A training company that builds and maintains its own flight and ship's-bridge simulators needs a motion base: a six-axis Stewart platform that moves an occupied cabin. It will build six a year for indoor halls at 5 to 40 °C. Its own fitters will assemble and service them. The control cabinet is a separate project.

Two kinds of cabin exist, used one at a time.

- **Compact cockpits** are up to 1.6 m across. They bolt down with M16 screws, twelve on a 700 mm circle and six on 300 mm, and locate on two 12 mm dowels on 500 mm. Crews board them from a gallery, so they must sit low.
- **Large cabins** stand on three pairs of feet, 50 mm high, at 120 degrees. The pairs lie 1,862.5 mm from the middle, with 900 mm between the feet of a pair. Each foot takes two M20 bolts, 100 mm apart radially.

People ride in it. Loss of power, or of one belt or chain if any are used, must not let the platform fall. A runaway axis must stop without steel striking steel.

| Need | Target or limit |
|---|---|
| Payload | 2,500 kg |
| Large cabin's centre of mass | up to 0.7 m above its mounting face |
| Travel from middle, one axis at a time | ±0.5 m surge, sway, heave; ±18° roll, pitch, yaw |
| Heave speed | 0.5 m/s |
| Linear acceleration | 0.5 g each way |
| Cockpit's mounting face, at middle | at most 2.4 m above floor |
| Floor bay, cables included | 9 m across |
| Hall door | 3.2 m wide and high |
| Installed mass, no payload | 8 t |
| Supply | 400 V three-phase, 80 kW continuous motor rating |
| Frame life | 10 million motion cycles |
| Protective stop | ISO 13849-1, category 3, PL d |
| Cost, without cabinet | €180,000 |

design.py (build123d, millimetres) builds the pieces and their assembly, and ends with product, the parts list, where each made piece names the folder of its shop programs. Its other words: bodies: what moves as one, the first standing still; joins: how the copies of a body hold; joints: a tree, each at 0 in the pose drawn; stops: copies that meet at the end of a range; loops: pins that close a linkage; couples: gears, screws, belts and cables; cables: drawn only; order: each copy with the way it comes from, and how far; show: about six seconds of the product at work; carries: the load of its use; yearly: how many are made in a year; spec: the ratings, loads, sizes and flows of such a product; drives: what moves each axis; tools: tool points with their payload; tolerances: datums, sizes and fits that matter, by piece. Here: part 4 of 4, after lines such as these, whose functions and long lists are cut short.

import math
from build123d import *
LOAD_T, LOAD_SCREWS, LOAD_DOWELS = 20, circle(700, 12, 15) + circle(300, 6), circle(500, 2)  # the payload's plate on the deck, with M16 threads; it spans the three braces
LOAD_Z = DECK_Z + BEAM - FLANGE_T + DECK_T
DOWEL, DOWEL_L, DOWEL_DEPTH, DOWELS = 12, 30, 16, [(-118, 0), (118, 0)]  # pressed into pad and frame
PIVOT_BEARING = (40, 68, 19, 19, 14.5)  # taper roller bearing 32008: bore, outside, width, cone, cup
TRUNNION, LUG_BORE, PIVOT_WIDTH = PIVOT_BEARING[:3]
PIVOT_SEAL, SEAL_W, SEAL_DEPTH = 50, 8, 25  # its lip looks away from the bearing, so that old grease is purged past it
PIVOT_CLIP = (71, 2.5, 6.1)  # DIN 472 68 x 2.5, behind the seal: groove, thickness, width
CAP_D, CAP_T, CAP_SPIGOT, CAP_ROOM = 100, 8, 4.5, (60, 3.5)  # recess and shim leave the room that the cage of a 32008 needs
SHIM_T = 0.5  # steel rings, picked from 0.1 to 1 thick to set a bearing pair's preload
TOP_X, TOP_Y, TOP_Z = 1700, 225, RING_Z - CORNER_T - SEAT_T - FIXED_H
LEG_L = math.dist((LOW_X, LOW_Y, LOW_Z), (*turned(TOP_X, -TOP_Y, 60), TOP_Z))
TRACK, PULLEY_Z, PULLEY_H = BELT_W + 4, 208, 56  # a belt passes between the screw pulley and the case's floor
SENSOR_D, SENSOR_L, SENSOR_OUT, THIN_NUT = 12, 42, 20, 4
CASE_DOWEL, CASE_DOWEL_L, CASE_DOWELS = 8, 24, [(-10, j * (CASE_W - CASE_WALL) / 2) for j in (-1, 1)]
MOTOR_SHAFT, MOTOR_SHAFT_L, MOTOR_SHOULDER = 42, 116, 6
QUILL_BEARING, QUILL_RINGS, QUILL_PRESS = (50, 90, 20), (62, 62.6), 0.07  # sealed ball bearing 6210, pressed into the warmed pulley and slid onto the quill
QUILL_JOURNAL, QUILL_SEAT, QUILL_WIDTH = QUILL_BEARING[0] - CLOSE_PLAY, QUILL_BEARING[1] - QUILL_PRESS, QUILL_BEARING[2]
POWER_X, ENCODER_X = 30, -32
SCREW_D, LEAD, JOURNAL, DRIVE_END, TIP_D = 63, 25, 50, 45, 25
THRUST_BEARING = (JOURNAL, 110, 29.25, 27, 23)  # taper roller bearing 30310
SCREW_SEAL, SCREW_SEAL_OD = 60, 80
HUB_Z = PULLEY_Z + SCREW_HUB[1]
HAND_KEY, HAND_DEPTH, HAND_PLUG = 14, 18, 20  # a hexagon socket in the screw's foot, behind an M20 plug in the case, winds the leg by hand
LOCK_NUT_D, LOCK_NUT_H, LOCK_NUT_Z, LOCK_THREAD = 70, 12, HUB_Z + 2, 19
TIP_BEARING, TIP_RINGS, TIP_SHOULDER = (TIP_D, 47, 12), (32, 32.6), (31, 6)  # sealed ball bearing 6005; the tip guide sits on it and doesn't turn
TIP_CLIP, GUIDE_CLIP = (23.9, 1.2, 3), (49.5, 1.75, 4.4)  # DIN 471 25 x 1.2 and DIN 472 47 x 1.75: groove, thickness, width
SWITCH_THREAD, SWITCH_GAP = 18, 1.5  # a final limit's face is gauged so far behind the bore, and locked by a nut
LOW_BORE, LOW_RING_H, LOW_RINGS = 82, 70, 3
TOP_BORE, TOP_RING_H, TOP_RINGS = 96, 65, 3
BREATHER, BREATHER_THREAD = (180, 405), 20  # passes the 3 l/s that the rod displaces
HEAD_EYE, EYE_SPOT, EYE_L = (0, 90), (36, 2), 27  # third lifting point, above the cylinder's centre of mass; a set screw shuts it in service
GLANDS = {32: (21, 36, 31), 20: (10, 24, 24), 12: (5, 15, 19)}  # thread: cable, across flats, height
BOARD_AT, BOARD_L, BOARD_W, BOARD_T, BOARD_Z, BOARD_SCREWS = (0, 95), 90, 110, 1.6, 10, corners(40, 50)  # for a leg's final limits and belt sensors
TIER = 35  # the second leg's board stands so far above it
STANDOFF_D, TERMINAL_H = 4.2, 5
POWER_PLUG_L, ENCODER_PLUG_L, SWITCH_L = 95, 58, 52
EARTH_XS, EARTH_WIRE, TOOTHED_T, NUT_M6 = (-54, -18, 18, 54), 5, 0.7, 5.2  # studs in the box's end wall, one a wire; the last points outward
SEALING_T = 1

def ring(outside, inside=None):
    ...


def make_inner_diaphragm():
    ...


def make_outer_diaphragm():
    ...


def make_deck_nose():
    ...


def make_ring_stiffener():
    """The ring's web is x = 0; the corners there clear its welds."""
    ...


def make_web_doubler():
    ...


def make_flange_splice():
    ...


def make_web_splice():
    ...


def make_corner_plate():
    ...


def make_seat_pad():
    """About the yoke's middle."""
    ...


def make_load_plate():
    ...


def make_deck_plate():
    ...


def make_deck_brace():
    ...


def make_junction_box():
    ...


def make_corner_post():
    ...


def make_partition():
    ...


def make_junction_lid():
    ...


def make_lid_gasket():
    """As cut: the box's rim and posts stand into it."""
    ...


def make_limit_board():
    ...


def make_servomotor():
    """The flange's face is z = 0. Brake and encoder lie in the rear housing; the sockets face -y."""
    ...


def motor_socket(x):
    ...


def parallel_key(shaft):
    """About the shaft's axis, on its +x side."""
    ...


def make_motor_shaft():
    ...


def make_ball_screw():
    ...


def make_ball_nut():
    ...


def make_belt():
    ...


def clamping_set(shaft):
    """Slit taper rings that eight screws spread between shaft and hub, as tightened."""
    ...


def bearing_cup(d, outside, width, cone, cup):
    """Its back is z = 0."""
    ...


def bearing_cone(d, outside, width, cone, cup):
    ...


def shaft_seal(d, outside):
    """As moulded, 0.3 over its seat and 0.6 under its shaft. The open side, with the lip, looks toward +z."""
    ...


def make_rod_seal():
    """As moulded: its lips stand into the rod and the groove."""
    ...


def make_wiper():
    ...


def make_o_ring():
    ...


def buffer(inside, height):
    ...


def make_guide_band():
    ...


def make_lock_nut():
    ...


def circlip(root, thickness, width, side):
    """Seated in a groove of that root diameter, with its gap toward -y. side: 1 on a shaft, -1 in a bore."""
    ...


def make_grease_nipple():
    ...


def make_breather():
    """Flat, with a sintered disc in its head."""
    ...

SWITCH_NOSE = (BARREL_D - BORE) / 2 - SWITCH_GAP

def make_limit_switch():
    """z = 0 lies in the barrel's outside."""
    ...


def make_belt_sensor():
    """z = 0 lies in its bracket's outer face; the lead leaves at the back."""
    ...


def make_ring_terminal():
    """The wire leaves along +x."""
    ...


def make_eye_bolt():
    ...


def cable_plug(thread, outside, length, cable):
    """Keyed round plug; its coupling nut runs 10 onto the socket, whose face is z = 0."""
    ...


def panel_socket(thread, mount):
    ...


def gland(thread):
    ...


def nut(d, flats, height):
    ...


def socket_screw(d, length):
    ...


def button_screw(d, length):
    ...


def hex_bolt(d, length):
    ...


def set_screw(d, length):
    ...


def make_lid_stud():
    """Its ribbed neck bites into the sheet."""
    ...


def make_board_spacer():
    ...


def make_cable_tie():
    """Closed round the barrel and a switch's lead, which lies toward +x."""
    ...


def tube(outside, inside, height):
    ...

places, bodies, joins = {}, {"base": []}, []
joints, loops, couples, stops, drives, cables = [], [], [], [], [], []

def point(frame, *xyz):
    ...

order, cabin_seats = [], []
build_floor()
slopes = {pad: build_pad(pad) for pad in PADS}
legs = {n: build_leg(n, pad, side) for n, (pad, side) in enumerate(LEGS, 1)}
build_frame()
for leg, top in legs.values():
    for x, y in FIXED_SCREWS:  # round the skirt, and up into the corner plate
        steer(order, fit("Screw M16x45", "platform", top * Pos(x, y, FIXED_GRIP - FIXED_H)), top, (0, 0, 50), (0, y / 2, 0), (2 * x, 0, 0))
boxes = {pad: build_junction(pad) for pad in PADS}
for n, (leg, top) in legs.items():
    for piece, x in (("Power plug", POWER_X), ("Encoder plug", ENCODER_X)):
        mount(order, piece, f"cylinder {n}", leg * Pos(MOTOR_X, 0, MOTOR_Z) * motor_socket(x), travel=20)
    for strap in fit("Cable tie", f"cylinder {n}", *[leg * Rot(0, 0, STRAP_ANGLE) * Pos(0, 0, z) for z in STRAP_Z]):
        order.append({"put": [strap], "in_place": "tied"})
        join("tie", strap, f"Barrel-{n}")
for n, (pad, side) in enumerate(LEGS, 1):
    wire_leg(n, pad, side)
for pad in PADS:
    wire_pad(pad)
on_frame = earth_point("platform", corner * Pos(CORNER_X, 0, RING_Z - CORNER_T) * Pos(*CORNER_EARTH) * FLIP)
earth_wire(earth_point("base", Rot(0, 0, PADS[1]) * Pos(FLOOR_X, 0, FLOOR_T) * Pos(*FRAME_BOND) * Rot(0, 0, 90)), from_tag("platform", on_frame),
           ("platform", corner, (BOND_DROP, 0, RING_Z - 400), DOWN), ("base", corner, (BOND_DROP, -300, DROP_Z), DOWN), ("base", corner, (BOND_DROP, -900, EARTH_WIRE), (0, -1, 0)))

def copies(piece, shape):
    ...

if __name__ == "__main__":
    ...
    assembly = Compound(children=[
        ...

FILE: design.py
        *copies("Inner diaphragm", make_inner_diaphragm()),  # Inner diaphragm
        *copies("Outer diaphragm", make_outer_diaphragm()),  # Outer diaphragm
        *copies("Deck nose", make_deck_nose()),  # Deck nose
        *copies("Ring stiffener", make_ring_stiffener()),  # Ring stiffener
        *copies("Web doubler", make_web_doubler()),  # Web doubler
        *copies("Flange splice", make_flange_splice()),  # Flange splice
        *copies("Web splice", make_web_splice()),  # Web splice
        *copies("Corner plate", make_corner_plate()),  # Corner plate
        *copies("Seat pad", make_seat_pad()),  # Seat pad
        *copies("Deck plate", make_deck_plate()),  # Deck plate
        *copies("Deck brace", make_deck_brace()),  # Deck brace
        *copies("Load plate", make_load_plate()),  # Load plate
        *copies("Junction box", make_junction_box()),  # Junction box
        *copies("Junction lid", make_junction_lid()),  # Junction lid
        *copies("Corner post", make_corner_post()),  # Corner post
        *copies("Partition", make_partition()),  # Partition
        *copies("Lid gasket", make_lid_gasket()),  # Lid gasket
        *copies("Limit board", make_limit_board()),  # Limit board
        *copies("Servomotor", make_servomotor()),  # Servomotor
        *copies("Motor shaft", make_motor_shaft()),  # Motor shaft
        *copies("Ball screw", make_ball_screw()),  # Ball screw
        *copies("Ball nut", make_ball_nut()),  # Ball nut
        *copies("Lock nut", make_lock_nut()),  # Lock nut
        *copies("Belt", make_belt()),  # Belt
        *copies("Rod seal", make_rod_seal()),  # Rod seal
        *copies("Wiper", make_wiper()),  # Wiper
        *copies("O-ring", make_o_ring()),  # O-ring
        *copies("Guide band", make_guide_band()),  # Guide band
        *copies("Circlip", circlip(*TIP_CLIP, 1)),  # Circlip
        *copies("Guide circlip", circlip(*GUIDE_CLIP, -1)),  # Guide circlip
        *copies("Pivot circlip", circlip(*PIVOT_CLIP, -1)),  # Pivot circlip
        *copies("Tip bearing inner", tube(TIP_RINGS[0], TIP_BEARING[0], TIP_BEARING[2])),  # Tip bearing inner
        *copies("Tip bearing outer", tube(TIP_BEARING[1], TIP_RINGS[1], TIP_BEARING[2])),  # Tip bearing outer
        *copies("Quill bearing inner", tube(QUILL_RINGS[0], QUILL_BEARING[0], QUILL_WIDTH)),  # Quill bearing inner
        *copies("Quill bearing outer", tube(QUILL_BEARING[1], QUILL_RINGS[1], QUILL_WIDTH)),  # Quill bearing outer
        *copies("Screw key", parallel_key(DRIVE_END)),  # Screw key
        *copies("Motor key", parallel_key(MOTOR_SHAFT)),  # Motor key
        *copies("Grease nipple", make_grease_nipple()),  # Grease nipple
        *copies("Breather", make_breather()),  # Breather
        *copies("Limit switch", make_limit_switch()),  # Limit switch
        *copies("Switch nut", nut(SWITCH_THREAD, 24, THIN_NUT)),  # Switch nut
        *copies("Belt sensor", make_belt_sensor()),  # Belt sensor
        *copies("Sensor nut", nut(SENSOR_D, 17, THIN_NUT)),  # Sensor nut
        *copies("Eye bolt", make_eye_bolt()),  # Eye bolt
        *copies("Eye plug", set_screw(16, 20)),  # Eye plug
        *copies("Case plug", set_screw(HAND_PLUG, 20)),  # Case plug
        *copies("Screw clamping set", clamping_set(DRIVE_END)),  # Screw clamping set
        *copies("Motor clamping set", clamping_set(MOTOR_SHAFT)),  # Motor clamping set
        *copies("Pivot bearing cup", bearing_cup(*PIVOT_BEARING)),  # Pivot bearing cup
        *copies("Pivot bearing cone", bearing_cone(*PIVOT_BEARING)),  # Pivot bearing cone
        *copies("Thrust bearing cup", bearing_cup(*THRUST_BEARING)),  # Thrust bearing cup
        *copies("Thrust bearing cone", bearing_cone(*THRUST_BEARING)),  # Thrust bearing cone
        *copies("Pivot seal", shaft_seal(PIVOT_SEAL, LUG_BORE)),  # Pivot seal
        *copies("Screw seal", shaft_seal(SCREW_SEAL, SCREW_SEAL_OD)),  # Screw seal
        *copies("Lower buffer", buffer(LOW_BORE, LOW_RING_H)),  # Lower buffer
        *copies("Upper buffer", buffer(TOP_BORE, TOP_RING_H)),  # Upper buffer
        *copies("Power plug", cable_plug(40, 54, POWER_PLUG_L, GLANDS[32][0])),  # Power plug
        *copies("Encoder plug", cable_plug(23, 28, ENCODER_PLUG_L, GLANDS[20][0])),  # Encoder plug
        *copies("Power socket", panel_socket(40, 32)),  # Power socket
        *copies("Signal socket", panel_socket(23, 20)),  # Signal socket
        *copies("Gland M32", gland(32)),  # Gland M32
        *copies("Gland M20", gland(20)),  # Gland M20
        *copies("Gland M12", gland(12)),  # Gland M12
        *copies("Locknut M32", nut(32, GLANDS[32][1], 4)),  # Locknut M32
        *copies("Locknut M20", nut(20, GLANDS[20][1], 4)),  # Locknut M20
        *copies("Locknut M12", nut(12, GLANDS[12][1], 4)),  # Locknut M12
        *copies("Screw M6x20", socket_screw(6, 20)),  # Screw M6x20
        *copies("Screw M10x35", socket_screw(10, 35)),  # Screw M10x35
        *copies("Screw M10x50", socket_screw(10, 50)),  # Screw M10x50
        *copies("Screw M12x40", socket_screw(12, 40)),  # Screw M12x40
        *copies("Screw M12x50", socket_screw(12, 50)),  # Screw M12x50
        *copies("Screw M16x25", socket_screw(16, 25)),  # Screw M16x25
        *copies("Screw M16x40", socket_screw(16, 40)),  # Screw M16x40
        *copies("Screw M16x45", socket_screw(16, 45)),  # Screw M16x45
        *copies("Screw M3x6", button_screw(3, 6)),  # Screw M3x6
        *copies("Screw M4x8", button_screw(4, 8)),  # Screw M4x8
        *copies("Screw M6x12", button_screw(6, 12)),  # Screw M6x12
        *copies("Bolt M6x12", hex_bolt(6, 12)),  # Bolt M6x12
        *copies("Bolt M16x45", hex_bolt(16, 45)),  # Bolt M16x45
        *copies("Bolt M16x55", hex_bolt(16, 55)),  # Bolt M16x55
        *copies("Bolt M20x40", hex_bolt(20, 40)),  # Bolt M20x40
        *copies("Jack screw", hex_bolt(10, 50)),  # Jack screw
        *copies("Earth stud", hex_bolt(6, 20)),  # Earth stud
        *copies("Toothed washer", tube(11, 6.4, TOOTHED_T)),  # Toothed washer
        *copies("Nut M6", nut(6, 10, NUT_M6)),  # Nut M6
        *copies("Nut M16", nut(16, 24, 14.8)),  # Nut M16
        *copies("Washer M12", tube(24, 13, 2.5)),  # Washer M12
        *copies("Dowel", ring([(DOWEL, 0, 1.2), (DOWEL, DOWEL_L, 1.2)])),  # Dowel
        *copies("Case dowel", ring([(CASE_DOWEL, 0, 0.8), (CASE_DOWEL, CASE_DOWEL_L, 0.8)])),  # Case dowel
        *copies("Pivot shim", tube(LUG_BORE - 0.2, CAP_ROOM[0], SHIM_T)),  # Pivot shim
        *copies("Thrust shim", tube(62, JOURNAL + 0.1, SHIM_T)),  # Thrust shim
        *copies("Standoff", tube(STANDOFF_D, 3, BOARD_Z)),  # Standoff
        *copies("Board spacer", make_board_spacer()),  # Board spacer
        *copies("Ring terminal", make_ring_terminal()),  # Ring terminal
        *copies("Sealing ring", tube(10, 6.2, SEALING_T)),  # Sealing ring
        *copies("Lid stud", make_lid_stud()),  # Lid stud
        *copies("Cable tie", make_cable_tie()),  # Cable tie
    ])


def made(piece, finish, material="structural steel S355", **words):
    return {piece: {"folder": piece.lower().replace(" ", "_"), "material": material, "finish": finish, **words}}


def bought(piece, name, material=None, finish=None, grams=None, **words):
    return {piece: {"bought": name, **{key: value for key, value in dict(material=material, finish=finish, grams=grams).items() if value}, **words}}


def thread(male, d, pitch, start, end, at=Location()):
    return {"male": male, "d": d, "pitch": pitch, "from": point(at, 0, 0, start), "to": point(at, 0, 0, end)}


BLACK, GREY, PALE = "#0c0c0d paint", "#62656b paint", "#b4b7bf paint"
MOTOR_NAME = "AC servomotor 400 V 11 kW, 70 N m, 1500 rpm, flange 220 of run-out class R, 175 N m peak, 2000 rpm at most, keyed shaft, 1.7 kN radial, with 24 V brake 125 N m with release screws and absolute safety encoder"
SCREW_NAME = "ground ball screw and nut 63 x 25, C5, thread 1500 long, ends machined"
PIVOT_NAME, THRUST_NAME = "taper roller bearing 32008, 40 x 68 x 19", "taper roller bearing 30310, 50 x 110 x 29.25"
PIECES = [
    *[made(name, PALE, "mild steel S235") for name in ("Floor plate", "Middle plate", "Floor tie", "Floor spoke")],
    *[made(f"{kind} {part}", GREY) for kind in ("Side", "Spliced", "Stub", "End", "Cross", "Deck", "Post") for part in ("flange", "web")],
    *[made(name, GREY) for name in ("Flange splice", "Web splice", "Corner plate", "Deck plate", "Deck brace", "Load plate")],
    *[made(name, GREY) for name in ("Inner diaphragm", "Outer diaphragm", "Deck nose", "Ring stiffener", "Web doubler", "Seat pad")],
    *[made(name, BLACK) for name in ("Pad base", "Pad rib", "Pad slope", "Bearing plate", "Motor plate", "Jack block", "Bearing housing", "Barrel", "Barrel flange", "Head", "Rod flange")],
    *[made(name, BLACK, "ductile iron") for name in ("Fixed yoke", "Moving yoke", "Belt case")],
    *[made(name, "blackened steel", "alloy steel 42CrMo4") for name in ("Cross shaft", "Cross pin")],
    *[made(name, "blackened steel", "steel C45") for name in ("Pivot sleeve", "Thrust spacer", "Screw sleeve", "Pulley quill", "Strike plate")],
    *[made(name, "blackened steel") for name in ("Lower disc", "Upper disc")],
    *[made(name, "hard anodised aluminium", "aluminium 7075-T6") for name in ("Screw pulley", "Motor pulley", "Belt flange")],  # light, for the motor to reverse them quickly
    made("Bearing cap", BLACK, "steel C45"),
    *[made(name, BLACK, "steel DC01") for name in ("Belt cover", "Sensor bracket")],
    made("Piston", "bright steel"),
    made("Rod", "chrome"),
    made("Rod plug", "chrome"),
    made("Rod bush", "bronze", "phosphor bronze"),
    made("Tip guide", "white plastic", "acetal (POM)"),
    *[made(name, PALE, "steel DC01") for name in ("Junction box", "Junction lid", "Partition")],
    made("Corner post", PALE, "mild steel S235"),
    made("Lid gasket", "black rubber", "foam"),
    made("Limit board", "green", "FR4"),
    bought("Servomotor", MOTOR_NAME, "steel, copper and aluminium", BLACK, 62000, threads=[thread(True, 40, 1.5, 0, -14, motor_socket(POWER_X)), thread(True, 23, 1, 0, -14, motor_socket(ENCODER_X))]),
    bought("Motor shaft", MOTOR_NAME, "steel", "bright steel", 2900),
    bought("Ball screw", SCREW_NAME, "bearing steel", "bright steel", 37000, threads=[thread(True, JOURNAL, 1.5, HUB_Z, HUB_Z + LOCK_THREAD)]),
    bought("Ball nut", SCREW_NAME, "bearing steel", "bright steel", 5600),
    bought("Lock nut", "self-locking slotted shaft nut M50 x 1.5", "steel", "blackened steel", 160, threads=[thread(False, JOURNAL, 1.5, 0, LOCK_NUT_H)]),
    bought("Belt", "timing belt HTD 1120-14M-20, ISO 13050 H14M, with carbon cord, 80 teeth", "rubber", "black rubber", 190, flexible=True),
    bought("Screw key", "parallel key DIN 6885 A 14 x 9 x 22", "steel C45", "bright steel", 19),
    bought("Motor key", "parallel key DIN 6885 B 12 x 8 x 14", "steel C45", "bright steel", 11),
    *[bought(f"Tip bearing {name}", "BEARING 6005") for name in ("inner", "outer")],
    *[bought(f"Quill bearing {name}", "sealed ball bearing 6210-2RS C4, 50 x 90 x 20", "bearing steel 100Cr6", "ground steel", grams) for name, grams in (("inner", 135), ("outer", 330))],
    bought("Screw clamping set", "shaft clamping set 45 x 75 x 26, 1000 N m", "steel", "bright steel", 440),
    bought("Motor clamping set", "shaft clamping set 42 x 75 x 26, 930 N m", "steel", "bright steel", 480),
    bought("Pivot bearing cup", PIVOT_NAME, "bearing steel 100Cr6", "ground steel", 89),
    bought("Pivot bearing cone", PIVOT_NAME, "bearing steel 100Cr6", "ground steel", 181),
    bought("Thrust bearing cup", THRUST_NAME, "bearing steel 100Cr6", "ground steel", 412),
    bought("Thrust bearing cone", THRUST_NAME, "bearing steel 100Cr6", "ground steel", 838),
    bought("Pivot seal", "rotary shaft seal 50 x 68 x 8, type A, NBR", "rubber NBR", "black rubber", 30),
    bought("Screw seal", "rotary shaft seal 60 x 80 x 8, type A, NBR", "rubber NBR", "black rubber", 40),
    bought("Rod seal", "rod seal 90 x 105 x 10, polyurethane U-cup", "polyurethane rubber", "blue", 22),
    bought("Wiper", "rod wiper 90 x 98.6 x 6, NBR", "rubber NBR", "black rubber", 8),
    bought("O-ring", "ORING 158x3.5"),
    bought("Lower buffer", "polyurethane spring ring 134 x 82 x 70, 95 Shore A, 118 kN at 17.5 mm", "polyurethane rubber", "#b5452a plastic", 745),
    bought("Upper buffer", "polyurethane spring ring 134 x 96 x 65, 95 Shore A, 96 kN at 16.25 mm", "polyurethane rubber", "#b5452a plastic", 540),
    bought("Guide band", "split piston guide ring 145 x 142 x 15", "acetal (POM)", "#d9cf9a plastic", 14, flexible=True),
    bought("Circlip", "shaft circlip DIN 471 25 x 1.2, groove 23.9 x 1.3", "spring steel", "blackened spring steel", 1.9),
    bought("Guide circlip", "bore circlip DIN 472 47 x 1.75, groove 49.5 x 1.85", "spring steel", "blackened spring steel", 6.1),
    bought("Pivot circlip", "bore circlip DIN 472 68 x 2.5, groove 71 x 2.65", "spring steel", "blackened spring steel", 16),
    bought("Grease nipple", "brass cone-head lubricator M6 x 1", "brass", "brass", 3, threads=[thread(True, 6, 1, -5.5, 0)]),
    bought("Breather", "flat sintered breather filter M20 x 1.5", "brass", "brass", 36, threads=[thread(True, BREATHER_THREAD, 1.5, -12, 0)]),
    bought("Limit switch", "inductive safety switch M18 x 1, flush, 5 mm range, 24 V, two self-testing OSSD outputs, normally closed, PL d, with lead", "brass", "brass", 90, threads=[thread(True, SWITCH_THREAD, 1, -SWITCH_NOSE, 14)]),
    bought("Switch nut", "hex lock nut M18 x 1", "brass", "brass", 8, threads=[thread(False, SWITCH_THREAD, 1, 0, THIN_NUT)]),
    bought("Belt sensor", "optical proximity switch M12 x 1, 30 mm range with background suppression, 24 V, two opposed PNP outputs and test input, with lead", "brass", "nickel-plated", 30, threads=[thread(True, SENSOR_D, 1, SENSOR_OUT - SENSOR_L, SENSOR_OUT)]),
    bought("Sensor nut", "hex lock nut M12 x 1", "brass", "nickel-plated", 4.5, threads=[thread(False, SENSOR_D, 1, 0, THIN_NUT)]),
    bought("Eye bolt", "eye bolt DIN580 M16, 700 kg, steel C15E", "forged steel C15E", "black steel", 273, threads=[thread(True, 16, 2, -EYE_L, 0)]),
    bought("Eye plug", "ISO4026 M16x20", finish="black steel"),
    bought("Case plug", "ISO4026 M20x20", finish="black steel"),
    bought("Power plug", "keyed cable plug M40, 4 + 4 poles, 630 V 70 A", "zinc", BLACK, 420, threads=[thread(False, 40, 1.5, -10, 0)]),
    bought("Encoder plug", "keyed cable plug M23, 12 poles", "zinc", BLACK, 110, threads=[thread(False, 23, 1, -10, 0)]),
    bought("Power socket", "keyed panel socket M40, 4 + 4 poles, 630 V 70 A", "zinc", "nickel-plated", 190, threads=[thread(True, 32, 1.5, 0, -10)]),
    bought("Signal socket", "keyed panel socket M23, 12 poles", "zinc", "nickel-plated", 55, threads=[thread(True, 20, 1.5, 0, -10)]),
    *[bought(f"Gland M{d}", f"brass cable gland M{d} x 1.5, IP68", "brass", "nickel-plated", grams, threads=[thread(True, d, 1.5, 0, -8)]) for d, grams in ((32, 130), (20, 45), (12, 14))],
    *[bought(f"Locknut M{d}", f"hex lock nut M{d} x 1.5", "brass", "nickel-plated", grams, threads=[thread(False, d, 1.5, 0, 4)]) for d, grams in ((32, 10), (20, 6), (12, 3))],
    *[bought(f"Screw {size}", f"ISO4762 {size}", finish="black steel") for size in ("M6x20", "M10x35", "M10x50", "M12x40", "M12x50", "M16x25", "M16x40", "M16x45")],
    *[bought(f"Screw {size}", f"ISO7380 {size}", finish="black steel") for size in ("M3x6", "M4x8", "M6x12")],
    *[bought(f"Bolt {size}", f"ISO4017 {size}", finish="black steel") for size in ("M6x12", "M16x45", "M16x55")],
    bought("Bolt M20x40", "ISO4017 M20x40"),
    bought("Jack screw", "ISO4017 M10x50", finish="black steel"),
    bought("Earth stud", "ISO4017 M6x20"),
    bought("Toothed washer", "toothed lock washer DIN 6798 A 6.4", "spring steel", "zinc steel", 0.4),
    bought("Nut M6", "ISO4032 M6"),
    bought("Nut M16", "ISO4032 M16", finish="black steel"),
    bought("Washer M12", "ISO7089 M12", finish="black steel"),
    bought("Dowel", "ISO2338 12x30"),
    bought("Case dowel", "ISO2338 8x24"),
    bought("Pivot shim", "bearing shim ring 60 x 68 x 0.5, steel", "steel", "bright steel", 3.1),
    bought("Thrust shim", "shim ring 50 x 62 x 0.5, steel, DIN 988", "steel", "bright steel", 4.1),

    bought("Standoff", "STANDOFF M3x10"),
    bought("Board spacer", "hex spacer M3 x 35, male and female, brass", "brass", "nickel-plated", 7.5, threads=[thread(True, 3, 0.5, 0, -6), thread(False, 3, 0.5, TIER, TIER - 8)]),
    bought("Ring terminal", "crimp ring terminal M6, bare, 4-6 mm2", "copper", "tin", 1.9),
    bought("Sealing ring", "copper sealing ring DIN 7603 A 6 x 10 x 1", "copper", "copper", 0.4),
    bought("Lid stud", "STUD M6x16"),
    bought("Cable tie", "cable tie 7.6 x 610, nylon, 540 N", "nylon", "black plastic", 9, flexible=True),
]


def pose(surge=0, sway=0, heave=0, roll=0, pitch=0, yaw=0, seconds=0.7):
    moved = Pos(surge, sway, TOP_Z - MID_DROP + heave) * Rot(roll, pitch, yaw) * Pos(0, 0, -TOP_Z)
    return {"move": {f"leg {n}.slide": round(((moved * top).position - leg.position).length - LEG_L) for n, (leg, top) in legs.items()}, "seconds": seconds}


MID_DROP, PAYLOAD = 310, 2500
product = {
    "name": "Six-axis electric motion base",
    "yearly": 6,
    "pieces": {name: entry for piece in PIECES for name, entry in piece.items()},
    "bodies": bodies,
    "joins": joins,
    "joints": joints,
    "loops": loops,
    "couples": couples,
    "stops": stops,
    "drives": drives,
    "tools": [{"on": "Load plate-1", "at": [0, 0, LOAD_Z + LOAD_T], "payload_kg": PAYLOAD}],
    "carries": [{"on": seats, "newtons": 9.81 * PAYLOAD} for seats in (["Load plate-1"], cabin_seats)],
    "tolerances": {"Motor pulley": {"features": [{"at": [QUILL_SEAT / 2, 0, PULLEY_H - QUILL_WIDTH / 2], "size": "H6"}]}},
    "cables": cables,
    "order": order,
    "show": [pose(heave=-420, seconds=1.6), pose(surge=500), pose(sway=500), pose(roll=21), pose(pitch=-21), pose(yaw=22), pose(heave=MID_DROP, seconds=1.2)],
    "spec": {"grams": 6900000, "volts": 400, "watts": 6 * 11000},  # the mass is an estimate: 5.4 t for the machine, and 1.5 t of floor plates
}
